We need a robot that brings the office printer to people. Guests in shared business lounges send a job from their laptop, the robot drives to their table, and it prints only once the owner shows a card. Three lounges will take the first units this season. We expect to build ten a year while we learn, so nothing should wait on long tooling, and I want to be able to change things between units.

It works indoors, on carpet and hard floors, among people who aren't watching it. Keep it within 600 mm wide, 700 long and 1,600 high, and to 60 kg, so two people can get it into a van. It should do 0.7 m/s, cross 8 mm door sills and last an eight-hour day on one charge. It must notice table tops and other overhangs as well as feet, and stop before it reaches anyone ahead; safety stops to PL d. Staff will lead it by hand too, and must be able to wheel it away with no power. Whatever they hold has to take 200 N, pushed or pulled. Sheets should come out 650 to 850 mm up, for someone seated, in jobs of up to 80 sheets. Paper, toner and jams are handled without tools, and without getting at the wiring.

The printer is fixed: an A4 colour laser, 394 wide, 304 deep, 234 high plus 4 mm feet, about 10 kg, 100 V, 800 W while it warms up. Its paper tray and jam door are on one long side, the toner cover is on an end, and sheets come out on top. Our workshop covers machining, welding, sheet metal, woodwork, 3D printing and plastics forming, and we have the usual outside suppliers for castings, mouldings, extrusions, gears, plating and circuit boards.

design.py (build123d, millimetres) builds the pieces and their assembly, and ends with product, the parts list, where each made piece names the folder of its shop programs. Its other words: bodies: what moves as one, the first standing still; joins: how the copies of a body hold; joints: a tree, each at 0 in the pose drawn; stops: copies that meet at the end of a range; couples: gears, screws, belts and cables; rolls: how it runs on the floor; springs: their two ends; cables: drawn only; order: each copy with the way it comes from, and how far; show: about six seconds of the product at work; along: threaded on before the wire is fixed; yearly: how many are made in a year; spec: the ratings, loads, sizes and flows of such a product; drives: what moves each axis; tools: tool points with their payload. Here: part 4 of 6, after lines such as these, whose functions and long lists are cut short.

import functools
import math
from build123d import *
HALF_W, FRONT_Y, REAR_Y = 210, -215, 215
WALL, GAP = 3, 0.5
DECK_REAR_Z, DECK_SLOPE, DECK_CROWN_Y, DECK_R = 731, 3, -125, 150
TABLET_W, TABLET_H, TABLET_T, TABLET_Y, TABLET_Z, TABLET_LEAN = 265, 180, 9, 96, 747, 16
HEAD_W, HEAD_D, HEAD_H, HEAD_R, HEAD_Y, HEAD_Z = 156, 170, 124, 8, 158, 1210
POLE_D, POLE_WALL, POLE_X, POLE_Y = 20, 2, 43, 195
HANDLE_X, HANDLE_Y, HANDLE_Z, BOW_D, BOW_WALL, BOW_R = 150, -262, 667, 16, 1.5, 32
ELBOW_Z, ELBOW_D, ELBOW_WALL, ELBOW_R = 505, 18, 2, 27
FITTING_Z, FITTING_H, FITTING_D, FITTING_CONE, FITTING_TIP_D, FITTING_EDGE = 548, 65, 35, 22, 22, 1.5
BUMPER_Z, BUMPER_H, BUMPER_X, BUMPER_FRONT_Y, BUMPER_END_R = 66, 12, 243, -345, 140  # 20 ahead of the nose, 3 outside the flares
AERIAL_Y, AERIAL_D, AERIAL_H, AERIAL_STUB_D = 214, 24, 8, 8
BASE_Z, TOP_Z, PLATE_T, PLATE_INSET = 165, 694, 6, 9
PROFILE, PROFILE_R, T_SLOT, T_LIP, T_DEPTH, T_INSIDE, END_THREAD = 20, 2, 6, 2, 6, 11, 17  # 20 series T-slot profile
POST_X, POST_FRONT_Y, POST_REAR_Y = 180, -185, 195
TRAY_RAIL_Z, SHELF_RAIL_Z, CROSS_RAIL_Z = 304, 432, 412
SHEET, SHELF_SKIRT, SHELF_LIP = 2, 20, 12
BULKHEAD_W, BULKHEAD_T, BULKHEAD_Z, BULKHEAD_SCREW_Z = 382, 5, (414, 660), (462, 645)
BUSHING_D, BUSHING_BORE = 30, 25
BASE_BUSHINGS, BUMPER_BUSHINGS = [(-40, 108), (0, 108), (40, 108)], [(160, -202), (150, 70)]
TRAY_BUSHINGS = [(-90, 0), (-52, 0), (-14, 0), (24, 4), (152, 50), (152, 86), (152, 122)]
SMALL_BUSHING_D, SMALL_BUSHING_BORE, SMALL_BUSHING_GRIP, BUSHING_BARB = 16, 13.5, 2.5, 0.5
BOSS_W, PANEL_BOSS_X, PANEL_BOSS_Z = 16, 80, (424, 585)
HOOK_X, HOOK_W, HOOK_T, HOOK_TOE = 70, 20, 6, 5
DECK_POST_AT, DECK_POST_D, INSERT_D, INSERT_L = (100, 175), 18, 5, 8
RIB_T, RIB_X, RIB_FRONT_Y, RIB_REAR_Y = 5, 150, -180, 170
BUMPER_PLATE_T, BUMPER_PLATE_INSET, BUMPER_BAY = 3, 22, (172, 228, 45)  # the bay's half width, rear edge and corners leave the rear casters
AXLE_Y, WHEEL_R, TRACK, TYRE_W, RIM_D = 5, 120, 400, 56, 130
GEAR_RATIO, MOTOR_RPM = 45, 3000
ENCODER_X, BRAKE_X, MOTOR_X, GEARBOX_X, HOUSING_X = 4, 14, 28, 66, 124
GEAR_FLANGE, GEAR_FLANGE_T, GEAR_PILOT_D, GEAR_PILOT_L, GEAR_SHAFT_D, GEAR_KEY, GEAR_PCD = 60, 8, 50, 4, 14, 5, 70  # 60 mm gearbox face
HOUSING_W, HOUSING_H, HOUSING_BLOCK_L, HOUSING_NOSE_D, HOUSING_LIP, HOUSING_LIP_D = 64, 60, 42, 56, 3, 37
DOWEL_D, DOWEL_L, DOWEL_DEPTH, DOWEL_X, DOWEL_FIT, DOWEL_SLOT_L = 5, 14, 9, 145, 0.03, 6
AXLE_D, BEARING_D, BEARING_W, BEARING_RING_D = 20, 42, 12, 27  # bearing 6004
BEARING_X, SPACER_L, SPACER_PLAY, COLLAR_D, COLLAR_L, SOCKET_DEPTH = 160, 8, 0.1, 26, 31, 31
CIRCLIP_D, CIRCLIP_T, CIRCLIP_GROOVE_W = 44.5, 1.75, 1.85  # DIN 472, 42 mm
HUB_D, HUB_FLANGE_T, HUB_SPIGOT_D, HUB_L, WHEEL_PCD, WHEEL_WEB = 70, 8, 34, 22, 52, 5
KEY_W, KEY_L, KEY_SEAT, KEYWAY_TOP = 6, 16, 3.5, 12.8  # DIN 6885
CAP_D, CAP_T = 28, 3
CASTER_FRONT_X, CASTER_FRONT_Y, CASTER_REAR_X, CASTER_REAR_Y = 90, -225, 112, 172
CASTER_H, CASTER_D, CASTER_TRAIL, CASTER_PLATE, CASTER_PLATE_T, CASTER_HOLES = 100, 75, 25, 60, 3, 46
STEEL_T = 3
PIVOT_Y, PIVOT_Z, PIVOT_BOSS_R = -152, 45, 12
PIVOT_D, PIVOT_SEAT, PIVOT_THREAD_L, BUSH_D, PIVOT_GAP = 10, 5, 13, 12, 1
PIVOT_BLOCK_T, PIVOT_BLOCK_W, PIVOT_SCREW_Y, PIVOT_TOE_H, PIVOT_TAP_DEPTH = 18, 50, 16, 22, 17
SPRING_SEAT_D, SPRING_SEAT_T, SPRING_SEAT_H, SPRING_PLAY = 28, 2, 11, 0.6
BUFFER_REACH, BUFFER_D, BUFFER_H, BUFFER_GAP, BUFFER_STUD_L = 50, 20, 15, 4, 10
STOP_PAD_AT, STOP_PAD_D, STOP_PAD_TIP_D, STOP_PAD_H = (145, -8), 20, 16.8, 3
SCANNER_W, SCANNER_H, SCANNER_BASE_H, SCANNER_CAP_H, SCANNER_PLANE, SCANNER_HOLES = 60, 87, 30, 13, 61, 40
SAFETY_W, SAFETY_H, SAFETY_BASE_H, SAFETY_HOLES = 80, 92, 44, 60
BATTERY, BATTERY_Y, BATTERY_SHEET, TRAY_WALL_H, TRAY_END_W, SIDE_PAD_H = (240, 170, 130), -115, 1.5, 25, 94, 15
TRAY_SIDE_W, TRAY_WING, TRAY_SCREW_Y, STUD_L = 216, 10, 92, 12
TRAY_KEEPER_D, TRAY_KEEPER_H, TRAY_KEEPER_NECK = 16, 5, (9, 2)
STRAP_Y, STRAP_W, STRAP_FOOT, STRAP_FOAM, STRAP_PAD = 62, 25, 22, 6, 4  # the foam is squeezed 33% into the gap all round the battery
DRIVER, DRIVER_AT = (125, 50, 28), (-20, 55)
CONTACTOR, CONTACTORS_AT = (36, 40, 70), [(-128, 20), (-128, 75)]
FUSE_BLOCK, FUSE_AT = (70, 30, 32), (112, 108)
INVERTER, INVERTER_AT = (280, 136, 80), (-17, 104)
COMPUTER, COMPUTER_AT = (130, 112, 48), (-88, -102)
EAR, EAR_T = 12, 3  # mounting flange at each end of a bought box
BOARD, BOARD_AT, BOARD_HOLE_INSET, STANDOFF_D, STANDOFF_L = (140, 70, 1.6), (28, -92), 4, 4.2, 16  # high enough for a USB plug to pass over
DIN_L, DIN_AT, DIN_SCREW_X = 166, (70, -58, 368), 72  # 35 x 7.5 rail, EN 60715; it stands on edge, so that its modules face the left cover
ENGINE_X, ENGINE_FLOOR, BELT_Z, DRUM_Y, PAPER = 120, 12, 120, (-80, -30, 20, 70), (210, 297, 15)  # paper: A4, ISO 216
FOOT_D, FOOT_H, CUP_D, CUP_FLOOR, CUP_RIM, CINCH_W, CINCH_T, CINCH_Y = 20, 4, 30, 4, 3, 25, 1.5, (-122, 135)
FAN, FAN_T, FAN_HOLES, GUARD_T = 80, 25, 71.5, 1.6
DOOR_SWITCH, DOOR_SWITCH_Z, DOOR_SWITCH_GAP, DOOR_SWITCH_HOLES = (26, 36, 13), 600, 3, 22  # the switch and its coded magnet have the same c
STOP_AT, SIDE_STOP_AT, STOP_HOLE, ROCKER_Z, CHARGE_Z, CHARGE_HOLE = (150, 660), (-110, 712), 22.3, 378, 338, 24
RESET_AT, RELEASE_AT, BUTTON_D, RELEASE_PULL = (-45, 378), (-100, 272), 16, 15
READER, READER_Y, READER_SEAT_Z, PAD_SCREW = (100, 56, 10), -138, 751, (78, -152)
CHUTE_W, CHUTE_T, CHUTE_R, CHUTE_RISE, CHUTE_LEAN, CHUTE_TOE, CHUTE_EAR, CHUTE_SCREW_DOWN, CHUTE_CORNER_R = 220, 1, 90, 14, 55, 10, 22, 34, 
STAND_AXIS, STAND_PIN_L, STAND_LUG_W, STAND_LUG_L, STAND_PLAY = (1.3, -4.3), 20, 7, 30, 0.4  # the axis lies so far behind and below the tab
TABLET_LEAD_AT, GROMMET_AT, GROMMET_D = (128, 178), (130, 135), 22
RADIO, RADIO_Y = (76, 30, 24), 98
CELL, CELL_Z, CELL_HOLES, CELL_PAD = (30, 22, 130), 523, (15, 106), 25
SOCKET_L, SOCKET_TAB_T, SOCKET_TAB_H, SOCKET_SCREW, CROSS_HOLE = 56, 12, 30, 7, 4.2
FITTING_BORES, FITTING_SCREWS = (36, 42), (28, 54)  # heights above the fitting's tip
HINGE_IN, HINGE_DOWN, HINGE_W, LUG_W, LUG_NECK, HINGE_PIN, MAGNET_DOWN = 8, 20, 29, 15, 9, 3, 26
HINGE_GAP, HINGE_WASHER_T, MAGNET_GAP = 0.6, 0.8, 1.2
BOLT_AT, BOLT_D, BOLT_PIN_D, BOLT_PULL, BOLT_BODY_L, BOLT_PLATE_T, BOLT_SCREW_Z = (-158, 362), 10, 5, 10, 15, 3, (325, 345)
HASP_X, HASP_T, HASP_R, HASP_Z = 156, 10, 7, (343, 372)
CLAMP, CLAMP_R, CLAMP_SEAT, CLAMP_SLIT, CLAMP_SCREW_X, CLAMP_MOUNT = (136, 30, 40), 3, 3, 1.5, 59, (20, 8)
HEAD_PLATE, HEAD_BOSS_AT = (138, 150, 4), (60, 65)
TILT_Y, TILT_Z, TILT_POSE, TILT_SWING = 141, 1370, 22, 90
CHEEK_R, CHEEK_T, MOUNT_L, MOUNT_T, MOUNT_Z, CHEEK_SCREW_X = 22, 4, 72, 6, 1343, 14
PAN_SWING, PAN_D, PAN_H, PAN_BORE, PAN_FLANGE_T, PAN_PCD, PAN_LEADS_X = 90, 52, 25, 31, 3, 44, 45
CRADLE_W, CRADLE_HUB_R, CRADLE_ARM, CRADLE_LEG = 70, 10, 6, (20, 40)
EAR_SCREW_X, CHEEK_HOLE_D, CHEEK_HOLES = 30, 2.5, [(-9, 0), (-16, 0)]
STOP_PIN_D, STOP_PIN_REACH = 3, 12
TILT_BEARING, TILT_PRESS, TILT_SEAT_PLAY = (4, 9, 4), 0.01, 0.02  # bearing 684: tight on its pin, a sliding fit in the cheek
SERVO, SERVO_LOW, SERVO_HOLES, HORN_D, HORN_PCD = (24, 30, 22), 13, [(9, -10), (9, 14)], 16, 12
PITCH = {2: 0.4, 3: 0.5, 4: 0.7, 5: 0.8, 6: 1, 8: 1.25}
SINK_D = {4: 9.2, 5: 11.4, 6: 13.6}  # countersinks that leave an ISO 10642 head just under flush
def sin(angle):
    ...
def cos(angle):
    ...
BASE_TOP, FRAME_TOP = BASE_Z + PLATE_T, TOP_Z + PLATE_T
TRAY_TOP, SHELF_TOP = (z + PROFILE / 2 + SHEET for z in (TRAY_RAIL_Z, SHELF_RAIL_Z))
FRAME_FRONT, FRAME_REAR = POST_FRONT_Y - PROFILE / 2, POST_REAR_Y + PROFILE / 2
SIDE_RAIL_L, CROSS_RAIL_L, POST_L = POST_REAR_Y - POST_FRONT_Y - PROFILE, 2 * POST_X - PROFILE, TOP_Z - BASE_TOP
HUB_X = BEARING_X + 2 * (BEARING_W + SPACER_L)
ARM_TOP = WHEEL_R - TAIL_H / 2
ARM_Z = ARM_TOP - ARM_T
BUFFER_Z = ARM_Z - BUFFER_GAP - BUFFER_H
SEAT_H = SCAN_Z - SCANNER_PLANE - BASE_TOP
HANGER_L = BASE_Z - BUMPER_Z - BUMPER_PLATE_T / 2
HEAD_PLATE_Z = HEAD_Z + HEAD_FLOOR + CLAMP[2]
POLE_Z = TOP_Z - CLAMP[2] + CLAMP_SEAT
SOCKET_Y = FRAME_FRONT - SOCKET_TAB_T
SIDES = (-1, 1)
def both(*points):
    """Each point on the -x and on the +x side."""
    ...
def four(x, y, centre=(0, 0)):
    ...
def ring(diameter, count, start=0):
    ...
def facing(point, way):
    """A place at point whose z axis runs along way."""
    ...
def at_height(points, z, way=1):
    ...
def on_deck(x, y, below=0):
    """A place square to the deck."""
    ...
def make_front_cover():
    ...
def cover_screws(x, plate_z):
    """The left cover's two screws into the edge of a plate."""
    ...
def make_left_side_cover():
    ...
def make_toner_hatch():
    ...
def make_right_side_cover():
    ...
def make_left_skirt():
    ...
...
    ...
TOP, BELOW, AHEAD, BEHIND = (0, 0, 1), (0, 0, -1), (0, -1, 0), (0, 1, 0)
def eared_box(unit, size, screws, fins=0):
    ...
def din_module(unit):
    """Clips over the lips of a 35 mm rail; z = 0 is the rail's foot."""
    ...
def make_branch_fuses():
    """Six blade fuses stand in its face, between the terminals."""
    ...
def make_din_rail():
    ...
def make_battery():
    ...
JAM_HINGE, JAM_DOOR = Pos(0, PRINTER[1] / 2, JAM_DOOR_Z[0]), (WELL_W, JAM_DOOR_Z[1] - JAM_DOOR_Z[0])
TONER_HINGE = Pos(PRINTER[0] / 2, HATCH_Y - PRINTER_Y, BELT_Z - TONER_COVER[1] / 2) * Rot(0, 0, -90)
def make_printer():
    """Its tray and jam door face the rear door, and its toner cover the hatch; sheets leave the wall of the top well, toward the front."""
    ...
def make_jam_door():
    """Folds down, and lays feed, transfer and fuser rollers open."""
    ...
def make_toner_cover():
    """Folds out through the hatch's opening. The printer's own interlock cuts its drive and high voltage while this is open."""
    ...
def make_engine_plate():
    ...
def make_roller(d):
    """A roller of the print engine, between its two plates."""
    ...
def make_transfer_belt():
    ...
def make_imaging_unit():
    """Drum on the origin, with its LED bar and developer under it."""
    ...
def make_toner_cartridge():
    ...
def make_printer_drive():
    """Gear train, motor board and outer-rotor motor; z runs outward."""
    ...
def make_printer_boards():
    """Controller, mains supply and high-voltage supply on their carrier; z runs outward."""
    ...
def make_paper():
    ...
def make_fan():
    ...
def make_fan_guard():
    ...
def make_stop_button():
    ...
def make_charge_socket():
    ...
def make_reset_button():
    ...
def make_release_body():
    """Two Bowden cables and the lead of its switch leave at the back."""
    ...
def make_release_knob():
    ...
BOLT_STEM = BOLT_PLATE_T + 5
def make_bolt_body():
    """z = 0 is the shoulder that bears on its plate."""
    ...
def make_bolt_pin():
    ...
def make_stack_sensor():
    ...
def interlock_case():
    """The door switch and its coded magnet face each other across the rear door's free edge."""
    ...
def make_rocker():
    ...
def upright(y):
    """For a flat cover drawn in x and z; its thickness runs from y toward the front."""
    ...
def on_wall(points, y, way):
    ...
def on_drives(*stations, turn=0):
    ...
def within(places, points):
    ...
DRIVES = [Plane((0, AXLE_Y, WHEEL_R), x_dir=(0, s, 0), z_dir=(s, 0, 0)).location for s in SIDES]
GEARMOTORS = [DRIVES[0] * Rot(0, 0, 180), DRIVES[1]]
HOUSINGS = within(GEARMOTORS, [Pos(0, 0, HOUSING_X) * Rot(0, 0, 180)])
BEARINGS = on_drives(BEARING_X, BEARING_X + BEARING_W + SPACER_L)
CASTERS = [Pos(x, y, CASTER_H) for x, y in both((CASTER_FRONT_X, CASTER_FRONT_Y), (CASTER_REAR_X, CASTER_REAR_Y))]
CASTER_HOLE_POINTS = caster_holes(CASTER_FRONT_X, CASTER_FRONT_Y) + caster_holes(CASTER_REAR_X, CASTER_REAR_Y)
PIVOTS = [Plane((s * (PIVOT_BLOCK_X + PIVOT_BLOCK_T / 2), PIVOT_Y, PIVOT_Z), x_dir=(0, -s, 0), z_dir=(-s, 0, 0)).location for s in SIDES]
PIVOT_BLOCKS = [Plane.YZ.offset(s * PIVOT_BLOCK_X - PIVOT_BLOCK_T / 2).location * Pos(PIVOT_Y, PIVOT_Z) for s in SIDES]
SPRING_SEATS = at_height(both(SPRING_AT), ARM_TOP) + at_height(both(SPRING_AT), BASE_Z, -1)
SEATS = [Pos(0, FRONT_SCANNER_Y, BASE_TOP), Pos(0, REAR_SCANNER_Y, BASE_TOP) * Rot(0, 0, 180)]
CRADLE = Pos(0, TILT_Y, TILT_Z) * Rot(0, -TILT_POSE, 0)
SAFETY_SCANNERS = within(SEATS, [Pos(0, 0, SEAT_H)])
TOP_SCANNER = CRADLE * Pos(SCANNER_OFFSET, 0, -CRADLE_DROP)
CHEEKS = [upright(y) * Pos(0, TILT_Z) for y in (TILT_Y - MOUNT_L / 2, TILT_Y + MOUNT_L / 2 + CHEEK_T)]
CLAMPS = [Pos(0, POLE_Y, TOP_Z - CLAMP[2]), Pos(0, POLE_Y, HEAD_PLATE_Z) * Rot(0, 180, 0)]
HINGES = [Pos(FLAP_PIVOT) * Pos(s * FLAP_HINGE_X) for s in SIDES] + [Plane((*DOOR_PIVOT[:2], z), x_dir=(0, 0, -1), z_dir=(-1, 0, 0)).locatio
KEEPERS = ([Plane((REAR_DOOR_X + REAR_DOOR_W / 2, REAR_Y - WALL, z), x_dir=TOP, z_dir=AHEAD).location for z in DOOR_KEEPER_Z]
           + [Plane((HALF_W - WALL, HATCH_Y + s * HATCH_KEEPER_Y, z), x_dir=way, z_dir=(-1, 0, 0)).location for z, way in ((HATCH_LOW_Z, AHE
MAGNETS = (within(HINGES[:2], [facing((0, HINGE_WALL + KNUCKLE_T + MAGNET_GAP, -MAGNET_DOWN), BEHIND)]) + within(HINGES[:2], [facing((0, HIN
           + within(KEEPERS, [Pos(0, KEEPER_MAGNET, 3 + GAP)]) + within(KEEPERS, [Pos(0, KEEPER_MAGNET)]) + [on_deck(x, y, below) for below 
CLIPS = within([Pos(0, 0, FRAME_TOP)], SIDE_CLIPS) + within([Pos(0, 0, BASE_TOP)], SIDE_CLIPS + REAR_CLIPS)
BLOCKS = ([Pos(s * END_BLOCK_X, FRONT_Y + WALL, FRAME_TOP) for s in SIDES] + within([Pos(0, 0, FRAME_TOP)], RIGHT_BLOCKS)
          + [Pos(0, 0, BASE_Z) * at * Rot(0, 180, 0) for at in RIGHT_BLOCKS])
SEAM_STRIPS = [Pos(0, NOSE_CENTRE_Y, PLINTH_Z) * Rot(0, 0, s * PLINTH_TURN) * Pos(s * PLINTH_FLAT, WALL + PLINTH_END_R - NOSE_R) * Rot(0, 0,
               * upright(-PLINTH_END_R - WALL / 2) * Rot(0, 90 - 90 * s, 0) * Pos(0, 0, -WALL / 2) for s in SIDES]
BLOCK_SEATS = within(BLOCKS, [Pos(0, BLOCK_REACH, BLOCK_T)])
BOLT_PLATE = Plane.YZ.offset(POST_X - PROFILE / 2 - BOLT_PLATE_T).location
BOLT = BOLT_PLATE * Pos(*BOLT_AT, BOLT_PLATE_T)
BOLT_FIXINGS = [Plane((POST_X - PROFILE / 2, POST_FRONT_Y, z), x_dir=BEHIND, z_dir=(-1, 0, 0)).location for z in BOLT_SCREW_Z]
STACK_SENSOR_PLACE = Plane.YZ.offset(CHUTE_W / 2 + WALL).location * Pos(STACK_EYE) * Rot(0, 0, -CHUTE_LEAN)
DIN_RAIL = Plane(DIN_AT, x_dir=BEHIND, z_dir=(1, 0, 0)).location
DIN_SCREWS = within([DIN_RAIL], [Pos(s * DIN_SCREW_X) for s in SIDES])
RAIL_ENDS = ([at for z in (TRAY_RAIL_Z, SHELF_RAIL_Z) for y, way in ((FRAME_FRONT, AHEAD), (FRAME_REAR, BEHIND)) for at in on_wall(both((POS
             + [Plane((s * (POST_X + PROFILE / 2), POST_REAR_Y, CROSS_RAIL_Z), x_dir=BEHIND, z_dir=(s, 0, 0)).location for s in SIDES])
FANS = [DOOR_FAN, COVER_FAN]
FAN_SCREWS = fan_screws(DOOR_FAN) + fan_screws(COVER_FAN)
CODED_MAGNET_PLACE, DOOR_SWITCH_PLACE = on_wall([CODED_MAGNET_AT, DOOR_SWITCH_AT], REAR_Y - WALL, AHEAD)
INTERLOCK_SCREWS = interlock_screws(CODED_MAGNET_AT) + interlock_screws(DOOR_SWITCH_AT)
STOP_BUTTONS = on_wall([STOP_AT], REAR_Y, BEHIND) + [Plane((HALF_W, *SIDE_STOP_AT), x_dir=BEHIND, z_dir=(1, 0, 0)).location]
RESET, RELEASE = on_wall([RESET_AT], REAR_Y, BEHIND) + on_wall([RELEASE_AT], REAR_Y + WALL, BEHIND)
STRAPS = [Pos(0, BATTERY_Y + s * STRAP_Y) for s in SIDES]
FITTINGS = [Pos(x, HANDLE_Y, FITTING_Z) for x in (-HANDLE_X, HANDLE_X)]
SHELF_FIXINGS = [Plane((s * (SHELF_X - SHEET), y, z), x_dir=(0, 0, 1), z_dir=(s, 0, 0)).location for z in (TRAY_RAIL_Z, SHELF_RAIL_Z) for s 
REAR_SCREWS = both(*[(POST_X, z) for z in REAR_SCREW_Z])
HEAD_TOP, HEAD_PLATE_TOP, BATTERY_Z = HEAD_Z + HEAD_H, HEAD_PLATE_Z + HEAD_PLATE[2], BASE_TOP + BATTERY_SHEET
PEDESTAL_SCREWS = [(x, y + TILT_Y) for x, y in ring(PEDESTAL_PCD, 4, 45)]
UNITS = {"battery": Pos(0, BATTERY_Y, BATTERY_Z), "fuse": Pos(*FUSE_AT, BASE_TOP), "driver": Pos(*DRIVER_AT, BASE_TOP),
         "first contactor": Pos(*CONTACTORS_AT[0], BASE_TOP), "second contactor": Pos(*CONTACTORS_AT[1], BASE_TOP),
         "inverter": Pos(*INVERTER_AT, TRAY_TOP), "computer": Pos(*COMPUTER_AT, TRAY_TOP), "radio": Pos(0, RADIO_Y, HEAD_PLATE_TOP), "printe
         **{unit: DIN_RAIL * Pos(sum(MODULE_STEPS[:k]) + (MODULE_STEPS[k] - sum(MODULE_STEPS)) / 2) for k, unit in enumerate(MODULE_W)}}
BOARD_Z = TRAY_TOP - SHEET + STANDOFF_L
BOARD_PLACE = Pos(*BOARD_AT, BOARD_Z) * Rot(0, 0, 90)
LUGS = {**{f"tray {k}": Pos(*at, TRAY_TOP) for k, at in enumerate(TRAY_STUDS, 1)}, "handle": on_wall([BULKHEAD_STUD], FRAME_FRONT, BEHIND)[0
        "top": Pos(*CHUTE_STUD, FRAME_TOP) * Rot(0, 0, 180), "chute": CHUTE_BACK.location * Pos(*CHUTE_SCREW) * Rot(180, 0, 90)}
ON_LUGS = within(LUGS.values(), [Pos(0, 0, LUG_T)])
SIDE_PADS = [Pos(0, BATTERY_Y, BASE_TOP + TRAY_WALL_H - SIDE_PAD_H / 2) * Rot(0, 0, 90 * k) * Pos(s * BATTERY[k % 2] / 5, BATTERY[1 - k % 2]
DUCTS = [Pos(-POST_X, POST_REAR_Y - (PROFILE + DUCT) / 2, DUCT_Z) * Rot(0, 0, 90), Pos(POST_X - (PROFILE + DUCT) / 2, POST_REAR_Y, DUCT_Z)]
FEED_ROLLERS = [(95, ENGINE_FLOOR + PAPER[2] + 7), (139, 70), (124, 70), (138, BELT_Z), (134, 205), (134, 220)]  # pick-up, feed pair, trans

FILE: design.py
def in_printer(*places):
    return within([UNITS["printer"]], places)


def flush(d):
    """How far a countersunk head lies under its face."""
    return (SINK_D[d] - HEADS["ISO10642"][d][0]) / 2


SCREWS = {
    "Post screw": ("ISO4762 M5x20", at_height(POSTS, BASE_Z, -1) + at_height(POSTS, FRAME_TOP)),
    "Rail screw": ("ISO7380 M5x35", within(RAIL_ENDS, [Pos(0, 0, SHEET)])),
    "Shelf screw": ("ISO7380 M5x8", within(SHELF_FIXINGS, [Pos(0, 0, SHEET + 1)])),
    "Bulkhead screw": ("ISO7380 M5x10", on_wall(BULKHEAD_SCREWS, FRAME_FRONT - BULKHEAD_T, AHEAD)),
    "Rear screw": ("ISO7380 M5x16", on_wall(REAR_SCREWS, REAR_Y + 1, BEHIND)),
    "Housing screw": ("ISO4762 M6x25", at_height(HOUSING_SCREWS, ARM_Z, -1) + at_height(ARM_LUG_SCREWS, ARM_TOP)),
    "Spring screw": ("ISO7380 M5x16", within(SPRING_SEATS, [Pos(0, 0, SPRING_SEAT_H)])),
    "Gearbox screw": ("ISO4762 M5x20", within(DRIVES, at_height(ring(GEAR_PCD, 4, 45), HOUSING_X - GEAR_FLANGE_T, -1))),
    "Axle screw": ("ISO7380 M8x16", on_drives(HUB_X + HUB_L + CAP_T)),
    "Wheel screw": ("ISO7380 M5x12", within(DRIVES, at_height(ring(WHEEL_PCD, 6), HUB_X + HUB_FLANGE_T + WHEEL_WEB))),
    "Caster screw": ("ISO7380 M6x12", at_height(CASTER_HOLE_POINTS, CASTER_H - CASTER_PLATE_T, -1)),
    "Beam screw": ("ISO10642 M5x16", at_height(BEAM_SCREWS, BASE_TOP - flush(5))),
    "Base screw": ("ISO10642 M6x20", at_height(PIVOT_SCREWS, BASE_TOP - flush(6))),
    "Hanger screw": ("ISO10642 M6x20", at_height(HANGERS, BASE_TOP - flush(6))),
    "Bumper screw": ("ISO7380 M6x16", at_height(HANGERS, BUMPER_Z - BUMPER_PLATE_T / 2, -1)),
    "Seat screw": ("ISO7380 M4x16", at_height(SEAT_SCREWS, BASE_TOP + SEAT_H)),
    "Box screw": ("ISO7380 M4x8", at_height(POWER_SCREWS, BASE_TOP + EAR_T) + at_height(TRAY_NUTS[:8], TRAY_TOP + EAR_T) + at_height(two_ears(RADIO, (0, RADIO_Y)), HEAD_PLATE_TOP + EAR_T)),
    "Bracket screw": ("ISO7380 M4x6", at_height(TRAY_NUTS[8:10], TRAY_TOP + SHEET)),  # flush with their nuts: the battery's straps slide past beneath
    "Module screw": ("ISO7380 M4x6", within(DIN_SCREWS, [Pos(0, 0, 1)])),
    "Earth screw": ("ISO7380 M4x6", ON_LUGS[:-1]),
    "Cup screw": ("ISO10642 M4x12", at_height(FOOT_CUPS, SHELF_TOP + CUP_FLOOR - GAP)),
    "Deck screw": ("ISO7380 M4x12", at_height(both(DECK_POST_AT), TOP_Z, -1)),
    "Scanner screw": ("ISO7380 M3x6", within([TOP_SCANNER], at_height(four(SCANNER_HOLES / 2, SCANNER_HOLES / 2), -SHEET, -1))),
    "Ear screw": ("ISO7380 M3x10", within([CRADLE], on_wall([(EAR_SCREW_X, 0)], -CRADLE_W / 2, AHEAD))),
    "Safety scanner screw": ("ISO10642 M4x16", within(SEATS, at_height(four(SAFETY_HOLES / 2, SAFETY_HOLES / 2), flush(4), -1))),
    "Tray screw": ("ISO7380 M5x8", at_height(TRAY_SCREWS, BATTERY_Z)),
    "Keeper screw": ("ISO7380 M5x12", at_height(TRAY_KEEPERS, BASE_TOP + TRAY_KEEPER_H)),
    "Block screw": ("ISO7380 M4x16", within(BLOCK_SEATS, [Pos(0, 0, 0.8)])),
    "Cover screw": ("ISO7380 M3x20", cover_screws(HALF_W, TOP_Z) + cover_screws(HALF_W + WALL, BASE_Z)),
    "Bolt plate screw": ("ISO7380 M5x8", within(BOLT_FIXINGS, [Pos(0, 0, BOLT_PLATE_T)])),
    "Board screw": ("ISO7380 M3x6", at_height(STANDOFFS, BOARD_Z + BOARD[2])),
    "Cell screw": ("ISO7380 M6x16", on_wall(CELL_TOP_SCREWS, FRAME_FRONT - BULKHEAD_T, AHEAD)),
    "Socket screw": ("ISO7380 M6x25", on_wall([(x, z - CELL_HOLES[1]) for x, z in CELL_TOP_SCREWS], SOCKET_Y, AHEAD)),
    "Cross screw": ("ISO4762 M4x30", within(FITTINGS, on_wall([(0, z) for z in FITTING_SCREWS], -FITTING_SEAT, AHEAD))
                    + [facing((s * (HANDLE_X + CELL[0] / 2), SOCKET_Y + SOCKET_L - SOCKET_SCREW, ELBOW_Z), (s, 0, 0)) for s in SIDES]),
    "Hinge screw": ("ISO4762 M3x35", within(HINGES, [facing((-HINGE_W / 2, 0, 0), (-1, 0, 0))])),
    "Panel screw": ("ISO7380 M3x20", on_wall([(0, PANEL_BOSS_Z[1])], FRONT_Y, AHEAD)),
    "Boss screw": ("TAPPING 4.2x16", on_wall(both((PANEL_BOSS_X, PANEL_BOSS_Z[0])), FRAME_FRONT, BEHIND) + at_height(four(*HEAD_BOSS_AT, (0, HEAD_Y)), HEAD_PLATE_Z, -1)),
    "Chute screw": ("TAPPING 4.2x13", [ON_LUGS[-1], CHUTE_BACK.location * Pos(-CHUTE_SCREW[0], CHUTE_SCREW[1]) * Rot(0, 180, 0)]),
    "Pad screw": ("TAPPING 2.9x9.5", [on_deck(x, y, WALL + 0.03) * Rot(180, 0, 0) for x, y in both(PAD_SCREW)]),
    "Fan screw": ("ISO7380 M4x35", on_wall(FAN_SCREWS, REAR_Y, BEHIND)),
    "Interlock screw": ("ISO7380 M4x25", on_wall(INTERLOCK_SCREWS, REAR_Y, BEHIND)),
    "Mast screw": ("ISO7380 M5x16", at_height(CLAMP_SCREWS, FRAME_TOP)),
    "Head screw": ("ISO7380 M5x12", at_height(CLAMP_SCREWS, HEAD_PLATE_TOP) + at_height(CLAMP_SCREWS, HEAD_Z, -1)),
    "Clamp screw": ("ISO4762 M5x20", within(CLAMPS, on_wall(both((CLAMP_SCREW_X, CLAMP[2] / 2)), CLAMP[1] / 2 - CLAMP_HEAD_SEAT, BEHIND))),
    "Pan screw": ("ISO7380 M3x8", at_height(PAN_SCREWS, HEAD_PLATE_Z, -1)),
    "Pedestal screw": ("ISO7380 M4x12", at_height(PEDESTAL_SCREWS, HEAD_PLATE_TOP + PAN_H - PAN_FLANGE_T, -1)),
    "Mount screw": ("ISO10642 M4x16", at_height(PEDESTAL_SCREWS, MOUNT_Z + MOUNT_T)),
    "Cheek screw": ("ISO7380 M3x10", within(CHEEKS[:1], at_height(CHEEK_SCREWS, CHEEK_T)) + within(CHEEKS[1:], at_height(CHEEK_SCREWS, 0, -1))),
    "Servo screw": ("ISO4762 M2x25", within(CHEEKS[1:], at_height(both(*SERVO_HOLES), -SERVO[2], -1))),
    "Horn screw": ("ISO4762 M2x5", within([CRADLE], on_wall(ring(HORN_PCD, 4, 45), CRADLE_W / 2 - SHEET, AHEAD))),
}


def copies(part, places):
    return [at * part for at in places]


def screws(name):
    standard, places = SCREWS[name]
    return copies(screw(standard), places)


if __name__ == "__main__":
    assembly = Compound(children=[
        Location() * make_front_cover(),  # Front cover-1
        Location() * make_right_side_cover(),  # Right side cover-1
        Location() * make_left_side_cover(),  # Left side cover-1
        Location() * make_right_skirt(),  # Right skirt-1
        Location() * make_left_skirt(),  # Left skirt-1
        Location() * make_rear_skirt(),  # Rear skirt-1
        Location() * make_plinth(),  # Plinth-1
        *copies(make_seam_strip(), SEAM_STRIPS),  # Seam strip
        Location() * make_deck(),  # Deck-1
        upright(FRONT_Y + WALL) * make_front_panel(),  # Front panel-1
        upright(FRONT_Y + WALL) * make_front_flap(),  # Front flap-1
        upright(REAR_Y) * make_rear_cover(),  # Rear cover-1
        upright(REAR_Y) * make_rear_door(),  # Rear door-1
        Plane.YZ.offset(HALF_W - WALL).location * make_toner_hatch(),  # Toner hatch-1
        Location() * make_slot_lip(),  # Slot lip-1
        *copies(make_chute_cheek(), [Plane.YZ.offset(s * (CHUTE_W + WALL) / 2 - WALL / 2).location for s in SIDES]),  # Chute cheek
        STACK_SENSOR_PLACE * make_stack_sensor(),  # Stack sensor-1
        Location() * make_pad(),  # Pad-1
        Location() * make_tablet_stand(),  # Tablet stand-1
        *copies(make_stand_lug(), [Pos(s * STAND_LUG_X) for s in SIDES]),  # Stand lug
        *copies(tube(HINGE_PIN, 0, STAND_PIN_L, 0.3), within(STAND_PINS, [Pos(0, 0, -STAND_PIN_L)])),  # Stand pin
        Location() * make_paper_chute(),  # Paper chute-1
        Pos(0, HEAD_Y, HEAD_Z) * make_head_tray(),  # Head tray-1
        Pos(0, HEAD_Y, HEAD_Z) * make_head_lid(),  # Head lid-1
        *copies(make_cover_block(), BLOCKS),  # Cover block
        *copies(make_nose_block(), within([Pos(0, 0, BASE_TOP)], NOSE_CLIPS)),  # Nose block
        *copies(tube(9, 4.3, 0.8), BLOCK_SEATS),  # Block washer
        *copies(make_cover_clip(), CLIPS),  # Cover clip
        *copies(make_panel_boss(), on_wall([*both((PANEL_BOSS_X, PANEL_BOSS_Z[0])), (0, PANEL_BOSS_Z[1])], FRONT_Y + WALL, BEHIND)),  # Panel boss
        *copies(make_rear_boss(), on_wall(REAR_SCREWS, FRAME_REAR, BEHIND)),  # Rear boss
        *copies(make_deck_hook(), [Pos(s * HOOK_X) for s in SIDES]),  # Deck hook
        *copies(make_deck_post(), [Pos(x, y, FRAME_TOP) for x, y in both(DECK_POST_AT)]),  # Deck post
        *copies(make_insert(), at_height(both(DECK_POST_AT), FRAME_TOP, -1)),  # Deck insert
        *copies(make_side_rib(), [Plane.YZ.offset(s * RIB_X - RIB_T / 2).location for s in SIDES]),  # Side rib
        *copies(make_chute_block(), [Pos(s * CHUTE_SCREW[0]) for s in SIDES]),  # Chute block
        *copies(make_hinge_lug(), HINGES),  # Hinge lug
        *copies(make_hinge_knuckle(), HINGES),  # Hinge knuckle
        *copies(nut(HINGE_PIN, 5.5, 2.4, 1.6), within(HINGES, [facing((HINGE_W / 2, 0, 0), (1, 0, 0))])),  # Hinge nut
        *copies(tube(7, 3.2, HINGE_WASHER_T), within(HINGES[:3], [facing((s * (LUG_W / 2 + HINGE_GAP), 0, 0), (-s, 0, 0)) for s in SIDES])),  # Hinge washer
        Plane.YZ.offset(HASP_X - HASP_T / 2).location * make_flap_hasp(),  # Flap hasp-1
        upright(FRONT_Y + WALL + RIB_T) * make_flap_stiffener(),  # Flap stiffener-1
        BOLT_PLATE * make_bolt_plate(),  # Bolt plate-1
        BOLT * make_bolt_body(),  # Bolt body-1
        BOLT * make_bolt_pin(),  # Bolt pin-1
        BOLT * Pos(0, 0, -BOLT_STEM) * nut(BOLT_D, 16, 5),  # Bolt nut-1
        *copies(make_door_keeper(), KEEPERS),  # Door keeper
        *copies(tube(6, 0, 3, 0.2), MAGNETS),  # Magnet

        Pos(0, 0, BASE_Z) * make_base_plate(),  # Base plate-1
        Pos(0, 0, TOP_Z) * make_top_plate(),  # Top plate-1
        upright(FRAME_FRONT) * make_bulkhead(),  # Bulkhead-1
        *copies(make_post(), [Pos(x, y, BASE_TOP) for x, y in POSTS]),  # Post
        *copies(make_side_rail(), on_wall(both((POST_X, TRAY_RAIL_Z), (POST_X, SHELF_RAIL_Z)), POST_FRONT_Y + PROFILE / 2, BEHIND)),  # Side rail
        Pos(-CROSS_RAIL_L / 2, POST_REAR_Y, CROSS_RAIL_Z) * Rot(0, 90, 0) * make_cross_rail(),  # Cross rail-1
        *copies(make_rail_saddle(), RAIL_ENDS),  # Rail saddle
        *copies(make_slot_nut(), SHELF_FIXINGS + on_wall(BULKHEAD_SCREWS, FRAME_FRONT, AHEAD) + on_wall(REAR_SCREWS, FRAME_REAR, BEHIND) + BOLT_FIXINGS),  # Slot nut
        *copies(tube(10, 5.3, 1), within(SHELF_FIXINGS, [Pos(0, 0, SHEET)])),  # Shelf washer
        *copies(tube(10, 5.3, 1), on_wall(REAR_SCREWS, REAR_Y, BEHIND)),  # Rear washer
        Pos(0, 0, TRAY_TOP) * make_electronics_tray(),  # Electronics tray-1
        Pos(0, 0, SHELF_TOP) * make_printer_shelf(),  # Printer shelf-1
        *copies(make_bushing(BUSHING_D, BUSHING_BORE, PLATE_T, BUSHING_BARB), at_height(BASE_BUSHINGS, BASE_TOP) + at_height([TABLET_LEAD_AT], FRAME_TOP)),  # Base bushing
        *copies(make_bushing(BUSHING_D, BUSHING_BORE, SHEET, BUSHING_BARB), at_height(TRAY_BUSHINGS, TRAY_TOP)),  # Tray bushing
        *copies(make_bushing(SMALL_BUSHING_D, SMALL_BUSHING_BORE, PLATE_T, BUSHING_BARB), at_height(BUMPER_BUSHINGS, BASE_TOP)),  # Bumper bushing
        *copies(make_wiring_duct(), DUCTS),  # Wiring duct
        *copies(make_scanner_seat(), SEATS),  # Scanner seat
        Pos(0, BATTERY_Y, BASE_TOP) * make_battery_tray(),  # Battery tray-1
        *copies(tube(5, 0, STUD_L), at_height(STRAP_STUDS, BASE_TOP)),  # Strap stud
        *copies(nut(5, 8, 4.7, 1.5), at_height(STRAP_STUDS, BATTERY_Z + STEEL_T)),  # Strap nut
        *copies(make_tray_keeper(), at_height(TRAY_KEEPERS, BASE_TOP)),  # Tray keeper
        *copies(make_battery_strap(), within(STRAPS, [Pos(0, 0, BATTERY_Z)])),  # Battery strap
        *copies(make_strap_pad(), within(STRAPS, [Pos(0, 0, BATTERY_Z + BATTERY[2] + STRAP_PAD - STRAP_FOAM)])),  # Strap pad
        *copies(make_side_pad(), SIDE_PADS),  # Side pad
        Pos(0, 0, BUMPER_Z - BUMPER_PLATE_T / 2) * make_front_bumper_plate(),  # Front bumper plate-1
        Pos(0, 0, BUMPER_Z - BUMPER_PLATE_T / 2) * make_rear_bumper_plate(),  # Rear bumper plate-1
        Pos(0, 0, BUMPER_Z) * make_front_bumper(),  # Front bumper-1

        Pos(0, 0, BUMPER_Z) * make_rear_bumper(),  # Rear bumper-1
        *copies(make_bumper_hanger(), at_height(HANGERS, BASE_Z - HANGER_L)),  # Bumper hanger

        *copies(make_axle_housing(), HOUSINGS),  # Axle housing
        *copies(tube(DOWEL_D, 0, DOWEL_L, 0.4), at_height(REAR_DOWELS + FRONT_DOWELS, ARM_TOP + DOWEL_DEPTH, -1) + at_height(ARM_LUG_DOWELS, ARM_Z - DOWEL_DEPTH)),  # Dowel
        *copies(make_axle(), on_drives(BEARING_X)),  # Axle
        *copies(tube(BEARING_RING_D, AXLE_D, BEARING_W), BEARINGS),  # Axle bearing inner
        *copies(tube(BEARING_D, BEARING_RING_D + 0.2, BEARING_W, 0.3), BEARINGS),  # Axle bearing outer
        *copies(make_axle_spacer(), within(BEARINGS, [Pos(0, 0, BEARING_W)])),  # Axle spacer
        *copies(make_circlip(), on_drives(BEARING_X - CIRCLIP_T)),  # Circlip
        *copies(make_hub_key(), within(DRIVES, [Plane((0, AXLE_END_D / 2 - KEY_SEAT, BEARING_X + KEY_Z), x_dir=(0, 0, 1), z_dir=(0, 1, 0)).location])),  # Hub key
        *copies(make_wheel_hub(), on_drives(HUB_X, turn=90)),  # Wheel hub
        *copies(make_hub_cap(), on_drives(HUB_X + HUB_L)),  # Hub cap
        *copies(make_rim(), on_drives(TRACK / 2)),  # Rim
        *copies(make_tyre(), on_drives(TRACK / 2)),  # Tyre
        *copies(make_gearbox(), GEARMOTORS),  # Gearbox
        *copies(make_gearbox_output(), DRIVES),  # Gearbox output
        *copies(make_motor_stator(), GEARMOTORS),  # Motor stator
        *copies(make_motor_rotor(), GEARMOTORS),  # Motor rotor
        *copies(make_brake(), GEARMOTORS),  # Brake
        *copies(make_brake_disc(), GEARMOTORS),  # Brake disc
        *copies(make_encoder(), GEARMOTORS),  # Encoder
        *copies(make_code_wheel(), GEARMOTORS),  # Code wheel

        Pos(0, CASTER_FRONT_Y, BASE_Z) * Rot(180, 0, 0) * make_caster_beam(),  # Caster beam-1
        *copies(make_caster_bracket(), [Pos(x, y, BASE_Z) * Rot(180, 0, 90) for x, y in both((CASTER_REAR_X, CASTER_REAR_Y))]),  # Caster bracket
        Pos(0, 0, ARM_Z) * make_swing_arm(),  # Swing arm-1
        *copies(make_arm_lug(), within(PIVOTS, [Pos(0, 0, PIVOT_BLOCK_T + PIVOT_GAP)])),  # Arm lug
        *copies(make_pivot_block(), PIVOT_BLOCKS),  # Pivot block
        *copies(make_pivot_bush(), PIVOTS),  # Pivot bush
        *copies(make_shoulder_screw(), within(PIVOTS, [facing((0, 0, PIVOT_BLOCK_T + PIVOT_GAP + PIVOT_SEAT - SHOULDER_L), BELOW)])),  # Shoulder screw
        *copies(make_spring_seat(), SPRING_SEATS),  # Spring seat
        *copies(make_drive_spring(), within(SPRING_SEATS[:2], [Pos(0, 0, SPRING_SEAT_T)])),  # Drive spring
        *copies(make_buffer(), within(PIVOT_BLOCKS, BUFFER_THREAD)),  # Buffer
        *copies(make_stop_pad(), at_height(both(STOP_PAD_AT), BASE_Z)),  # Stop pad
        *copies(make_caster_plate(), CASTERS),  # Caster plate
        *copies(make_caster_fork(), CASTERS),  # Caster fork
        *copies(make_caster_wheel(), within(CASTERS, [facing(CASTER_AXLE, (1, 0, 0))])),  # Caster wheel
        *copies(clinch_nut(6), at_height(CASTER_HOLE_POINTS, CASTER_H + STEEL_T)),  # Caster nut
        *copies(clinch_nut(5), at_height(BEAM_SCREWS, BASE_Z - STEEL_T, -1)),  # Beam nut

        Pos(0, HANDLE_Y, FITTING_Z + FITTING_BORES[1]) * make_handle_bow(),  # Handle bow-1
        *copies(make_handle_fitting(), FITTINGS),  # Handle fitting
        *copies(make_handle_elbow(), [Pos(s * HANDLE_X, HANDLE_Y, ELBOW_Z) for s in SIDES]),  # Handle elbow
        Pos(-HANDLE_X, SOCKET_Y, ELBOW_Z) * make_right_socket(),  # Right socket-1
        Pos(HANDLE_X, SOCKET_Y, ELBOW_Z) * make_left_socket(),  # Left socket-1
        *copies(make_load_cell(), [Pos(s * HANDLE_X, FRAME_FRONT, CELL_Z) for s in SIDES]),  # Load cell

        *copies(make_mast_pole(), at_height(both((POLE_X, POLE_Y)), POLE_Z)),  # Mast pole
        *copies(make_mast_clamp(), CLAMPS),  # Mast clamp
        Pos(0, 0, HEAD_PLATE_Z) * make_head_plate(),  # Head plate-1
        *copies(make_bushing(SMALL_BUSHING_D, SMALL_BUSHING_BORE, SMALL_BUSHING_GRIP), at_height(both((POLE_X, POLE_Y)), TOP_Z - CLAMP[2], -1) + at_height(HEAD_BUSHINGS, HEAD_PLATE_TOP)),  # Small bushing
        on_deck(*GROMMET_AT) * make_grommet(),  # Grommet-1
        Pos(0, AERIAL_Y, HEAD_TOP) * make_aerial(),  # Aerial-1
        Pos(0, TILT_Y, HEAD_PLATE_TOP) * make_pan_servo(),  # Pan servo-1
        Pos(0, TILT_Y, HEAD_PLATE_TOP) * make_pan_output(),  # Pan output-1
        Pos(0, TILT_Y, HEAD_PLATE_TOP + PAN_H) * make_pedestal(),  # Pedestal-1
        Pos(0, TILT_Y, MOUNT_Z) * make_tilt_base(),  # Tilt base-1
        CHEEKS[0] * make_bearing_cheek(),  # Bearing cheek-1
        CHEEKS[1] * make_servo_cheek(),  # Servo cheek-1
        CHEEKS[0] * tube(5.6, TILT_BEARING[0], TILT_BEARING[2]),  # Tilt bearing inner-1
        CHEEKS[0] * tube(TILT_BEARING[1], 5.8, TILT_BEARING[2], 0.2),  # Tilt bearing outer-1
        *copies(tube(STOP_PIN_D, 0, 2 * CHEEK_T, 0.3), within(CHEEKS[:1], at_height(STOP_PINS, -CHEEK_T))),  # Stop pin
        CHEEKS[1] * make_servo(),  # Tilt servo-1
        CRADLE * upright(MOUNT_L / 2 + CHEEK_T) * make_servo_horn(),  # Servo horn-1
        CRADLE * make_cradle(),  # Cradle-1
        CRADLE * upright(SHEET - CRADLE_W / 2) * make_tilt_pin(),  # Tilt pin-1
        CRADLE * upright(-SCANNER_W / 2) * Pos(EAR_SCREW_X) * tube(6, 3.2, (CRADLE_W - SCANNER_W) / 2 - SHEET),  # Ear spacer-1
        TOP_SCANNER * make_scanner(),  # Scanner-1
        TOP_SCANNER * Pos(0, 0, SCANNER_H - SCANNER_CAP_H) * make_scanner_cap(),  # Scanner cap-1
        *copies(make_safety_scanner(), SAFETY_SCANNERS),  # Safety scanner

        UNITS["printer"] * make_printer(),  # Printer-1
        UNITS["printer"] * JAM_HINGE * make_jam_door(),  # Jam door-1
        UNITS["printer"] * TONER_HINGE * make_toner_cover(),  # Toner cover-1
        *copies(make_engine_plate(), in_printer(*[Pos(s * (ENGINE_X + 0.5)) for s in SIDES])),  # Engine plate
        *copies(make_roller(14), in_printer(*[Pos(0, y, z) for y, z in FEED_ROLLERS])),  # Feed roller
        *copies(make_roller(22), in_printer(Pos(0, 137, 165), Pos(0, 114, 165))),  # Fuser roller
        *copies(make_transfer_belt(), in_printer(Pos(0, 12, BELT_Z))),  # Transfer belt
        *copies(make_imaging_unit(), in_printer(*[Pos(0, y, BELT_Z - 23) * Rot(0, 0, 180) for y in DRUM_Y])),  # Imaging unit
        *copies(make_toner_cartridge(), in_printer(*[Pos(ENGINE_X + 1, y, BELT_Z) for y in DRUM_Y])),  # Toner cartridge
        *copies(make_printer_drive(), in_printer(Pos(-ENGINE_X - 1, 78, BELT_Z) * Rot(90, -90, 0))),  # Printer drive
        *copies(make_printer_boards(), in_printer(Pos(-ENGINE_X - 1, -65, BELT_Z) * Rot(90, -90, 0))),  # Printer boards
        *copies(make_paper(), in_printer(Pos(0, 2, ENGINE_FLOOR))),  # Paper
        *copies(make_foot_cup(), at_height(FOOT_CUPS, SHELF_TOP)),  # Foot cup
        *copies(nut(4, 7, 3.2, 1.8), at_height(FOOT_CUPS, SHELF_TOP - SHEET, -1)),  # Cup nut
        *copies(make_cinch_strap(), [Pos(0, y) for y in CINCH_Y]),  # Cinch strap
        UNITS["battery"] * make_battery(),  # Battery-1
        UNITS["fuse"] * eared_box("fuse", FUSE_BLOCK, two_ears(FUSE_BLOCK, (0, 0))),  # Fuse block-1
        *copies(eared_box("first contactor", CONTACTOR, two_ears(CONTACTOR, (0, 0))), [UNITS["first contactor"], UNITS["second contactor"]]),  # Contactor
        UNITS["driver"] * eared_box("driver", DRIVER, ears(DRIVER, (0, 0))),  # Motor driver-1
        UNITS["inverter"] * eared_box("inverter", INVERTER, ears(INVERTER, (0, 0)), 25),  # Inverter-1
        UNITS["computer"] * eared_box("computer", COMPUTER, ears(COMPUTER, (0, 0)), 11),  # Computer-1
        UNITS["radio"] * eared_box("radio", RADIO, two_ears(RADIO, (0, 0))),  # Wireless unit-1
        Pos(*DIN_AT[:2], TRAY_TOP) * make_module_bracket(),  # Module bracket-1
        *copies(clinch_nut(4), within(DIN_SCREWS, [facing((0, 0, -SHEET), BELOW)])),  # Bracket nut
        DIN_RAIL * make_din_rail(),  # Mounting rail-1
        UNITS["converter"] * din_module("converter"),  # Converter-1
        UNITS["branch"] * make_branch_fuses(),  # Branch fuses-1
        UNITS["relay"] * din_module("relay"),  # Safety relay-1
        UNITS["switch"] * din_module("switch"),  # Network switch-1
        BOARD_PLACE * make_interface_board(),  # Interface board-1
        *copies(tube(STANDOFF_D, 3, STANDOFF_L), at_height(STANDOFFS, TRAY_TOP - SHEET)),  # Standoff
        *copies(clinch_nut(4), at_height(TRAY_NUTS, TRAY_TOP - SHEET, -1)),  # Tray nut
        *copies(make_earth_lug(), LUGS.values()),  # Earth lug
        TABLET_PLACE * make_tablet(),  # Tablet-1
        TABLET_PLACE * make_tablet_screen(),  # Tablet screen-1
        TABLET_PLACE * Pos(TABLET_W / 2, 0, PLUG_UP) * make_tablet_plug(),  # Tablet plug-1
        Pos(0, READER_Y, READER_SEAT_Z) * make_reader(),  # Card reader-1
        *copies(make_fan(), on_wall(FANS, REAR_Y - WALL, AHEAD)),  # Fan
        *copies(make_fan_guard(), on_wall(FANS, REAR_Y - WALL - FAN_T, AHEAD)),  # Fan guard
        *copies(nut(4, 7, 3.2, 1.8), on_wall(FAN_SCREWS, REAR_Y - WALL - FAN_T - GUARD_T, AHEAD)),  # Fan nut
        DOOR_SWITCH_PLACE * interlock_case(),  # Door switch-1
        CODED_MAGNET_PLACE * interlock_case(),  # Coded magnet-1
        *copies(nut(4, 7, 3.2, 1.8), on_wall(INTERLOCK_SCREWS, REAR_Y - WALL - DOOR_SWITCH[2], AHEAD)),  # Interlock nut
        *copies(make_stop_button(), STOP_BUTTONS),  # Stop button
        *copies(nut(22, 27, 5), within(STOP_BUTTONS, [Pos(0, 0, -WALL - 5)])),  # Stop button nut
        RESET * make_reset_button(),  # Reset button-1
        RELEASE * make_release_body(),  # Release body-1
        RELEASE * make_release_knob(),  # Release knob-1
        *copies(nut(BUTTON_D, 19, 4), within([RESET, RELEASE], [Pos(0, 0, -WALL - 4)])),  # Panel nut
        *copies(make_charge_socket(), on_wall([(0, CHARGE_Z)], REAR_Y, BEHIND)),  # Charge socket
        *copies(nut(CHARGE_HOLE, 30, 5), on_wall([(0, CHARGE_Z)], REAR_Y - WALL, AHEAD)),  # Charge socket nut
        *copies(make_rocker(), on_wall([(0, ROCKER_Z)], REAR_Y, BEHIND)),  # Main switch

        *screws("Post screw"),  # Post screw
        *screws("Rail screw"),  # Rail screw
        *screws("Shelf screw"),  # Shelf screw
        *screws("Bulkhead screw"),  # Bulkhead screw
        *screws("Rear screw"),  # Rear screw
        *screws("Housing screw"),  # Housing screw
        *screws("Gearbox screw"),  # Gearbox screw
        *screws("Axle screw"),  # Axle screw
        *screws("Wheel screw"),  # Wheel screw
        *screws("Caster screw"),  # Caster screw
        *screws("Beam screw"),  # Beam screw
        *screws("Base screw"),  # Base screw
        *screws("Hanger screw"),  # Hanger screw
        *screws("Bumper screw"),  # Bumper screw
        *screws("Spring screw"),  # Spring screw
        *screws("Seat screw"),  # Seat screw
        *screws("Box screw"),  # Box screw
        *screws("Bracket screw"),  # Bracket screw
        *screws("Module screw"),  # Module screw
        *screws("Earth screw"),  # Earth screw
        *screws("Cup screw"),  # Cup screw
        *screws("Deck screw"),  # Deck screw
        *screws("Scanner screw"),  # Scanner screw
        *screws("Safety scanner screw"),  # Safety scanner screw
        *screws("Ear screw"),  # Ear screw
        *screws("Tray screw"),  # Tray screw
        *screws("Keeper screw"),  # Keeper screw
        *screws("Cover screw"),  # Cover screw
        *screws("Bolt plate screw"),  # Bolt plate screw
        *screws("Block screw"),  # Block screw
        *screws("Board screw"),  # Board screw
        *screws("Cell screw"),  # Cell screw
        *screws("Socket screw"),  # Socket screw
        *screws("Cross screw"),  # Cross screw
        *screws("Hinge screw"),  # Hinge screw
        *screws("Panel screw"),  # Panel screw
        *screws("Boss screw"),  # Boss screw
        *screws("Chute screw"),  # Chute screw
        *screws("Pad screw"),  # Pad screw
        *screws("Fan screw"),  # Fan screw
        *screws("Interlock screw"),  # Interlock screw
        *screws("Mast screw"),  # Mast screw
        *screws("Head screw"),  # Head screw
        *screws("Clamp screw"),  # Clamp screw
        *screws("Pan screw"),  # Pan screw
        *screws("Pedestal screw"),  # Pedestal screw
        *screws("Mount screw"),  # Mount screw
        *screws("Cheek screw"),  # Cheek screw
        *screws("Servo screw"),  # Servo screw
        *screws("Horn screw"),  # Horn screw
    ])


# ================================================================ The product
def named(piece, *numbers):
    """Copies by number; a pair of numbers is a run."""
    return [f"{piece}-{k}" for n in numbers for k in (range(n[0], n[1] + 1) if isinstance(n, tuple) else [n])]


def each(pieces, number=1):
    return [f"{piece}-{number}" for piece in pieces]


def made(material, finish, *pieces):
    return {piece: {"folder": piece.lower().replace(" ", "_"), "material": material, "finish": finish} for piece in pieces}


def bought(name, finish, material, grams, **words):
    return {"bought": name, "finish": finish, "material": material, "grams": grams, **words}


def thread(d, start, end, male=False, pitch=None):
    return {"male": male, "d": d, "pitch": pitch or PITCH[d], "from": start, "to": end}


def put(names, way, travel, **words):
    return [{"put": [names] if isinstance(names, str) else names, "from": way, "travel": travel, **words}]


def group(name, first, *steps):
    return [{"group": name, "steps": [{"put": [first] if isinstance(first, str) else first}] + [step for some in steps for step in some]}]


def drive(name, *numbers):
    """Screws go in along their own axes; those that point the same way share a step."""
    standard, places = SCREWS[name]
    ways = {}
    for copy in named(name, *(numbers or [(1, len(places))])):
        way = Plane(places[int(copy.rpartition("-")[2]) - 1]).z_dir
        ways.setdefault(tuple(round(v, 4) + 0.0 for v in way), []).append(copy)
    return [step for way, names in ways.items() for step in put(names, way, float(standard.split("x")[-1]) + 2)]


def joined(first, others, how):
    return [[first, other, how] for other in others]


def paired(firsts, seconds, how):
    return [[a, b, how] for a, b in zip(firsts, seconds)]


def arm_angle(y, z, level):
    """The arm's swing at which its face at height level meets the frame's point at y and z."""
    return round(math.degrees(math.atan2(z - PIVOT_Z, y - PIVOT_Y) - math.asin((level - PIVOT_Z) / math.hypot(y - PIVOT_Y, z - PIVOT_Z))), 1)


ALU, ALU_SHEET, STEEL = "aluminium 6061-T6", "aluminium 5052-H32", "mild steel S235"
WHITE, DARK, SILVER, BLACK = "#f1f2f0 plastic", "#2b2b2f plastic", "aluminium", "black paint"
GEARMOTOR = "planetary gearbox 45:1, 60 mm, shaft 14 x 30, with brushless motor 24 V 100 W 3000 rpm, spring brake 0.3 N m with cable release, and a sine-cosine safety encoder (PL d) with a second, separate output"
WHEEL, CASTER = "wheel 240 x 56, solid rubber tyre on an aluminium rim", "swivel castor 75 mm, 60 mm plate, ball race, polyurethane tread, 60 kg"
SCANNER, TABLET, SERVO_UNIT = "laser scanner 270 deg, 30 m, 12 V 8 W, Ethernet", "tablet computer 10.6 inch, 5 V 10 W", "bus servo 12 V, 288:1, 1 N m, absolute encoder"
PAN_UNIT, RELEASE_UNIT = "hollow-shaft bus servo 12 V, 100:1, 1.5 N m, absolute encoder", "twist-lock pull handle for two Bowden cables, with a break contact 24 V"
BOLT_UNIT, EDGE_UNIT = "index plunger M10x1, 5 mm pin, 10 mm stroke", "safety edge 30x12, rubber switch strip, 8.2 kohm, 24 V; switches after 3 mm, with 15 mm of overtravel under 150 N"
GEARMOTOR_PARTS = ["Gearbox", "Gearbox output", "Motor stator", "Motor rotor", "Brake", "Brake disc", "Encoder", "Code wheel"]
PRINTER_UNIT = "A4 colour laser printer, 100 V 800 W, with its own fuse, fuser cut-out and cover interlocks"
PRINTER_PARTS = (each(["Printer", "Jam door", "Toner cover", "Transfer belt", "Printer drive", "Printer boards"]) + named("Engine plate", 1, 2) + named("Feed roller", (1, len(FEED_ROLLERS))) + named("Fuser roller", 1, 2)
                 + named("Imaging unit", (1, 4)) + named("Toner cartridge", (1, 4)))
MODULES = ["Branch fuses", "Converter", "Safety relay", "Network switch"]
SCANNER_PARTS, CASTER_PARTS = ["Scanner", "Scanner cap"], ["Caster plate", "Caster fork", "Caster wheel"]
SIDE_NAMES, RIBS, TO_LEFT, TO_RIGHT = ("right", "left"), named("Side rib", 1, 2), (1, 0, 0), (-1, 0, 0)
ARM_RANGE = [arm_angle(PIVOT_Y + BUFFER_REACH + BUFFER_D / 2, BUFFER_Z + BUFFER_H, ARM_Z), arm_angle(STOP_PAD_AT[1] + STOP_PAD_TIP_D / 2, BASE_Z - STOP_PAD_H, WHEEL_R + HOUSING_H / 2)]
STAND_SWING, HATCH_AWAY, DECK_DOWN = 101, 130, (0, -sin(DECK_SLOPE), -cos(DECK_SLOPE))
WHEEL_SPEED = 6 * MOTOR_RPM / GEAR_RATIO

pieces = {
    **made("ABS", WHITE, "Front cover", "Right side cover", "Left side cover", "Front panel", "Front flap", "Rear cover", "Rear door", "Cover block", "Nose block", "Cover clip", "Panel boss", "Rear boss",
           "Deck hook", "Deck post", "Side rib", "Foot cup", "Chute block", "Hinge lug", "Hinge knuckle", "Door keeper", "Toner hatch", "Slot lip", "Chute cheek", "Stand lug", "Flap hasp", "Flap stiffener",
           "Seam strip"),
    **made("ABS", DARK, "Right skirt", "Left skirt", "Rear skirt", "Plinth"),
    **made("ABS", "#7d716d paint", "Deck"),
    **made("PA12", "#f1f2f0 paint", "Pad", "Tablet stand", "Head tray", "Head lid"),
    **made(ALU, SILVER, "Base plate", "Top plate", "Bulkhead", "Head plate", "Bumper hanger", "Axle housing", "Pivot block", "Swing arm", "Arm lug", "Spring seat", "Handle fitting", "Right socket", "Left socket",
           "Mast pole", "Mast clamp", "Pedestal", "Scanner seat", "Tray keeper", "Bolt plate"),
    **made(ALU, BLACK, "Front bumper plate", "Rear bumper plate"),
    **made(ALU, "#3a3b40 paint", "Tilt base", "Bearing cheek", "Servo cheek"),
    **made("aluminium 6063-T6", SILVER, "Post", "Side rail", "Cross rail"),
    **made(ALU_SHEET, SILVER, "Electronics tray", "Printer shelf", "Module bracket"),
    **made(ALU_SHEET, BLACK, "Cradle"),
    **made(STEEL, "zinc steel", "Caster beam", "Caster bracket", "Rail saddle", "Battery tray", "Battery strap"),
    **made("spring steel", "blackened steel", "Drive spring"),
    **made("steel C45", "blackened steel", "Axle", "Axle spacer", "Wheel hub", "Hub cap"),
    **made("stainless steel 304", "stainless steel", "Paper chute", "Handle bow", "Handle elbow", "Tilt pin"),
    **made("foam", "black foam", "Strap pad", "Side pad"),
    **made("FR4", "green plastic", "Interface board"),
    **{name: {"bought": standard} for name, (standard, _) in SCREWS.items()},
    **{name: {"bought": standard} for name, standard in {
        "Hinge nut": "ISO10511 M3", "Dowel": "ISO2338 5x14", "Stop pin": "ISO2338 3x8", "Stand pin": "ISO2338 3x20", "Magnet": "MAGNET 6x3", "Shelf washer": "ISO7089 M5", "Rear washer": "NYLON M5", "Stop pad": "FOOT 20x3",
        "Cup nut": "ISO10511 M4", "Fan nut": "ISO10511 M4", "Block washer": "ISO7089 M4", "Deck insert": "INSERT M4x8", "Strap stud": "STUD M5x12", "Strap nut": "ISO7040 M5",
        "Caster nut": "CLINCH M6", "Beam nut": "CLINCH M5", "Tray nut": "CLINCH M4", "Bracket nut": "CLINCH M4", "Standoff": "STANDOFF M3x16", "Main switch": "SWITCH rocker",
        "Axle bearing inner": "BEARING 6004", "Axle bearing outer": "BEARING 6004", "Tilt bearing inner": "BEARING 684", "Tilt bearing outer": "BEARING 684"}.items()},
    "Slot nut": bought("slot nut M5 with sprung ball, for a 6 mm slot", "zinc steel", "steel", 3, threads=[thread(5, (0, 0, -0.5), (0, 0, 0.5 - T_DEPTH))]),
    "Hub key": bought("parallel key DIN 6885 A 6x6x16", "steel", "steel", 4),
    "Circlip": bought("circlip DIN 472 42x1.75", "blackened steel", "spring steel", 5, flexible=True),
    "Hinge washer": bought("wave spring washer 3.2x7, free height 1.6, 35 N at 0.6", "stainless steel", "stainless spring steel 301", 0.1, flexible=True),  # drawn flat, 0.2 into the lug
    "Buffer": bought("rubber buffer 20x15, M6 stud", "black rubber", "rubber", 13, threads=[thread(6, (0, 0, 0), (0, 0, -BUFFER_STUD_L), True)]),
    "Shoulder screw": bought("shoulder screw ISO 7379 10x25 M8", "blackened steel", "steel", 30, threads=[thread(8, (0, 0, -SHOULDER_L), (0, 0, -SHOULDER_L - PIVOT_THREAD_L), True)]),
    "Pivot bush": bought("flanged bush 10x12x19, sintered bronze", "bronze", "sintered bronze", 6),
    "Bolt body": bought(BOLT_UNIT, "blackened steel", "steel", 14, threads=[thread(BOLT_D, (0, 0, 0), (0, 0, -BOLT_STEM), True, 1)]), "Bolt pin": bought(BOLT_UNIT, "black plastic", "steel", 9),
    "Bolt nut": bought("thin nut M10x1", "zinc steel", "steel", 5, threads=[thread(BOLT_D, (0, 0, 0), (0, 0, 5), pitch=1)]),
    "Ear spacer": bought("spacer 3.2x6x3", "black plastic", "PA6", 0.1),
    "Base bushing": bought("snap bushing for a 30 mm hole in 6 mm plate", "black plastic", "PA6", 3),
    "Bumper bushing": bought("snap bushing for a 16 mm hole in 6 mm plate", "black plastic", "PA6", 1),
    "Tray bushing": bought("snap bushing for a 30 mm hole in 2 mm sheet", "black plastic", "PA6", 2),
    "Small bushing": bought("ribbed push-in bushing for a 16 mm hole", "black plastic", "PA6", 1),  # drawn with its ribs pressed flat
    "Wiring duct": bought("slotted wiring duct 25x25 with lid, self-adhesive, 100 long", "grey plastic", "PVC", 15),
    "Earth lug": bought("ring terminal M4, tinned", "zinc steel", "copper", 1),
    "Grommet": bought("grommet for a 22 mm hole", "black rubber", "rubber", 2),
    "Cinch strap": bought("hook-and-loop cinch strap 25 x 1500", "black plastic", "PA6", 35, flexible=True),  # drawn as one closed loop
    "Gearbox": bought(GEARMOTOR, "steel", "steel", 560), "Gearbox output": bought(GEARMOTOR, "steel", "steel", 440),
    "Motor stator": bought(GEARMOTOR, BLACK, "steel", 420), "Motor rotor": bought(GEARMOTOR, "steel", "steel", 180),
    "Brake": bought(GEARMOTOR, "zinc steel", "steel", 180), "Brake disc": bought(GEARMOTOR, "dark grey plastic", "bakelite", 10),
    "Encoder": bought(GEARMOTOR, "black plastic", "PC", 20), "Code wheel": bought(GEARMOTOR, "steel", "steel", 4),
    "Rim": bought(WHEEL, BLACK, "aluminium", 440), "Tyre": bought(WHEEL, "black rubber", "rubber", 1700),
    "Caster plate": bought(CASTER, "zinc steel", "steel", 130), "Caster fork": bought(CASTER, "zinc steel", "steel", 130), "Caster wheel": bought(CASTER, "dark grey plastic", "PA6", 110),

    "Front bumper": bought(EDGE_UNIT, "black rubber", "rubber", 210), "Rear bumper": bought(EDGE_UNIT + ", with two corners", "black rubber", "rubber", 190),
    "Load cell": bought("single-point load cell 200 N, 130x30x22", SILVER, "aluminium", 190, threads=[thread(6, (x, 0, z), (x, CELL[1], z)) for x, z in CELL_THREADS]),
    "Scanner": bought(SCANNER, "black plastic", "PC", 280, threads=[thread(3, (x, y, 0), (x, y, 6)) for x, y in four(SCANNER_HOLES / 2, SCANNER_HOLES / 2)]
                      + [thread(3, SCANNER_SIDE_THREAD, Vector(SCANNER_SIDE_THREAD) + (0, 6, 0))]),
    "Scanner cap": bought(SCANNER, "#e2622b plastic", "PC", 20),
    "Safety scanner": bought("safety laser scanner 270 deg, PL d, 24 V 6 W, two OSSD outputs, switched fields, Ethernet", "black plastic", "PC", 700,
                             threads=[thread(4, (x, y, 0), (x, y, 10)) for x, y in four(SAFETY_HOLES / 2, SAFETY_HOLES / 2)]),
    "Pan servo": bought(PAN_UNIT, BLACK, "aluminium", 110, threads=[thread(3, (x, y, 0), (x, y, 6)) for x, y in ring(PAN_PCD, 4, 45)]), "Pan output": bought(PAN_UNIT, SILVER, "aluminium", 30),
    "Aerial": bought("low aerial 2.4 and 5 GHz, self-adhesive", "chrome", "ABS", 6),
    "Tilt servo": bought(SERVO_UNIT, "black plastic", "PA6-GF30", 22),
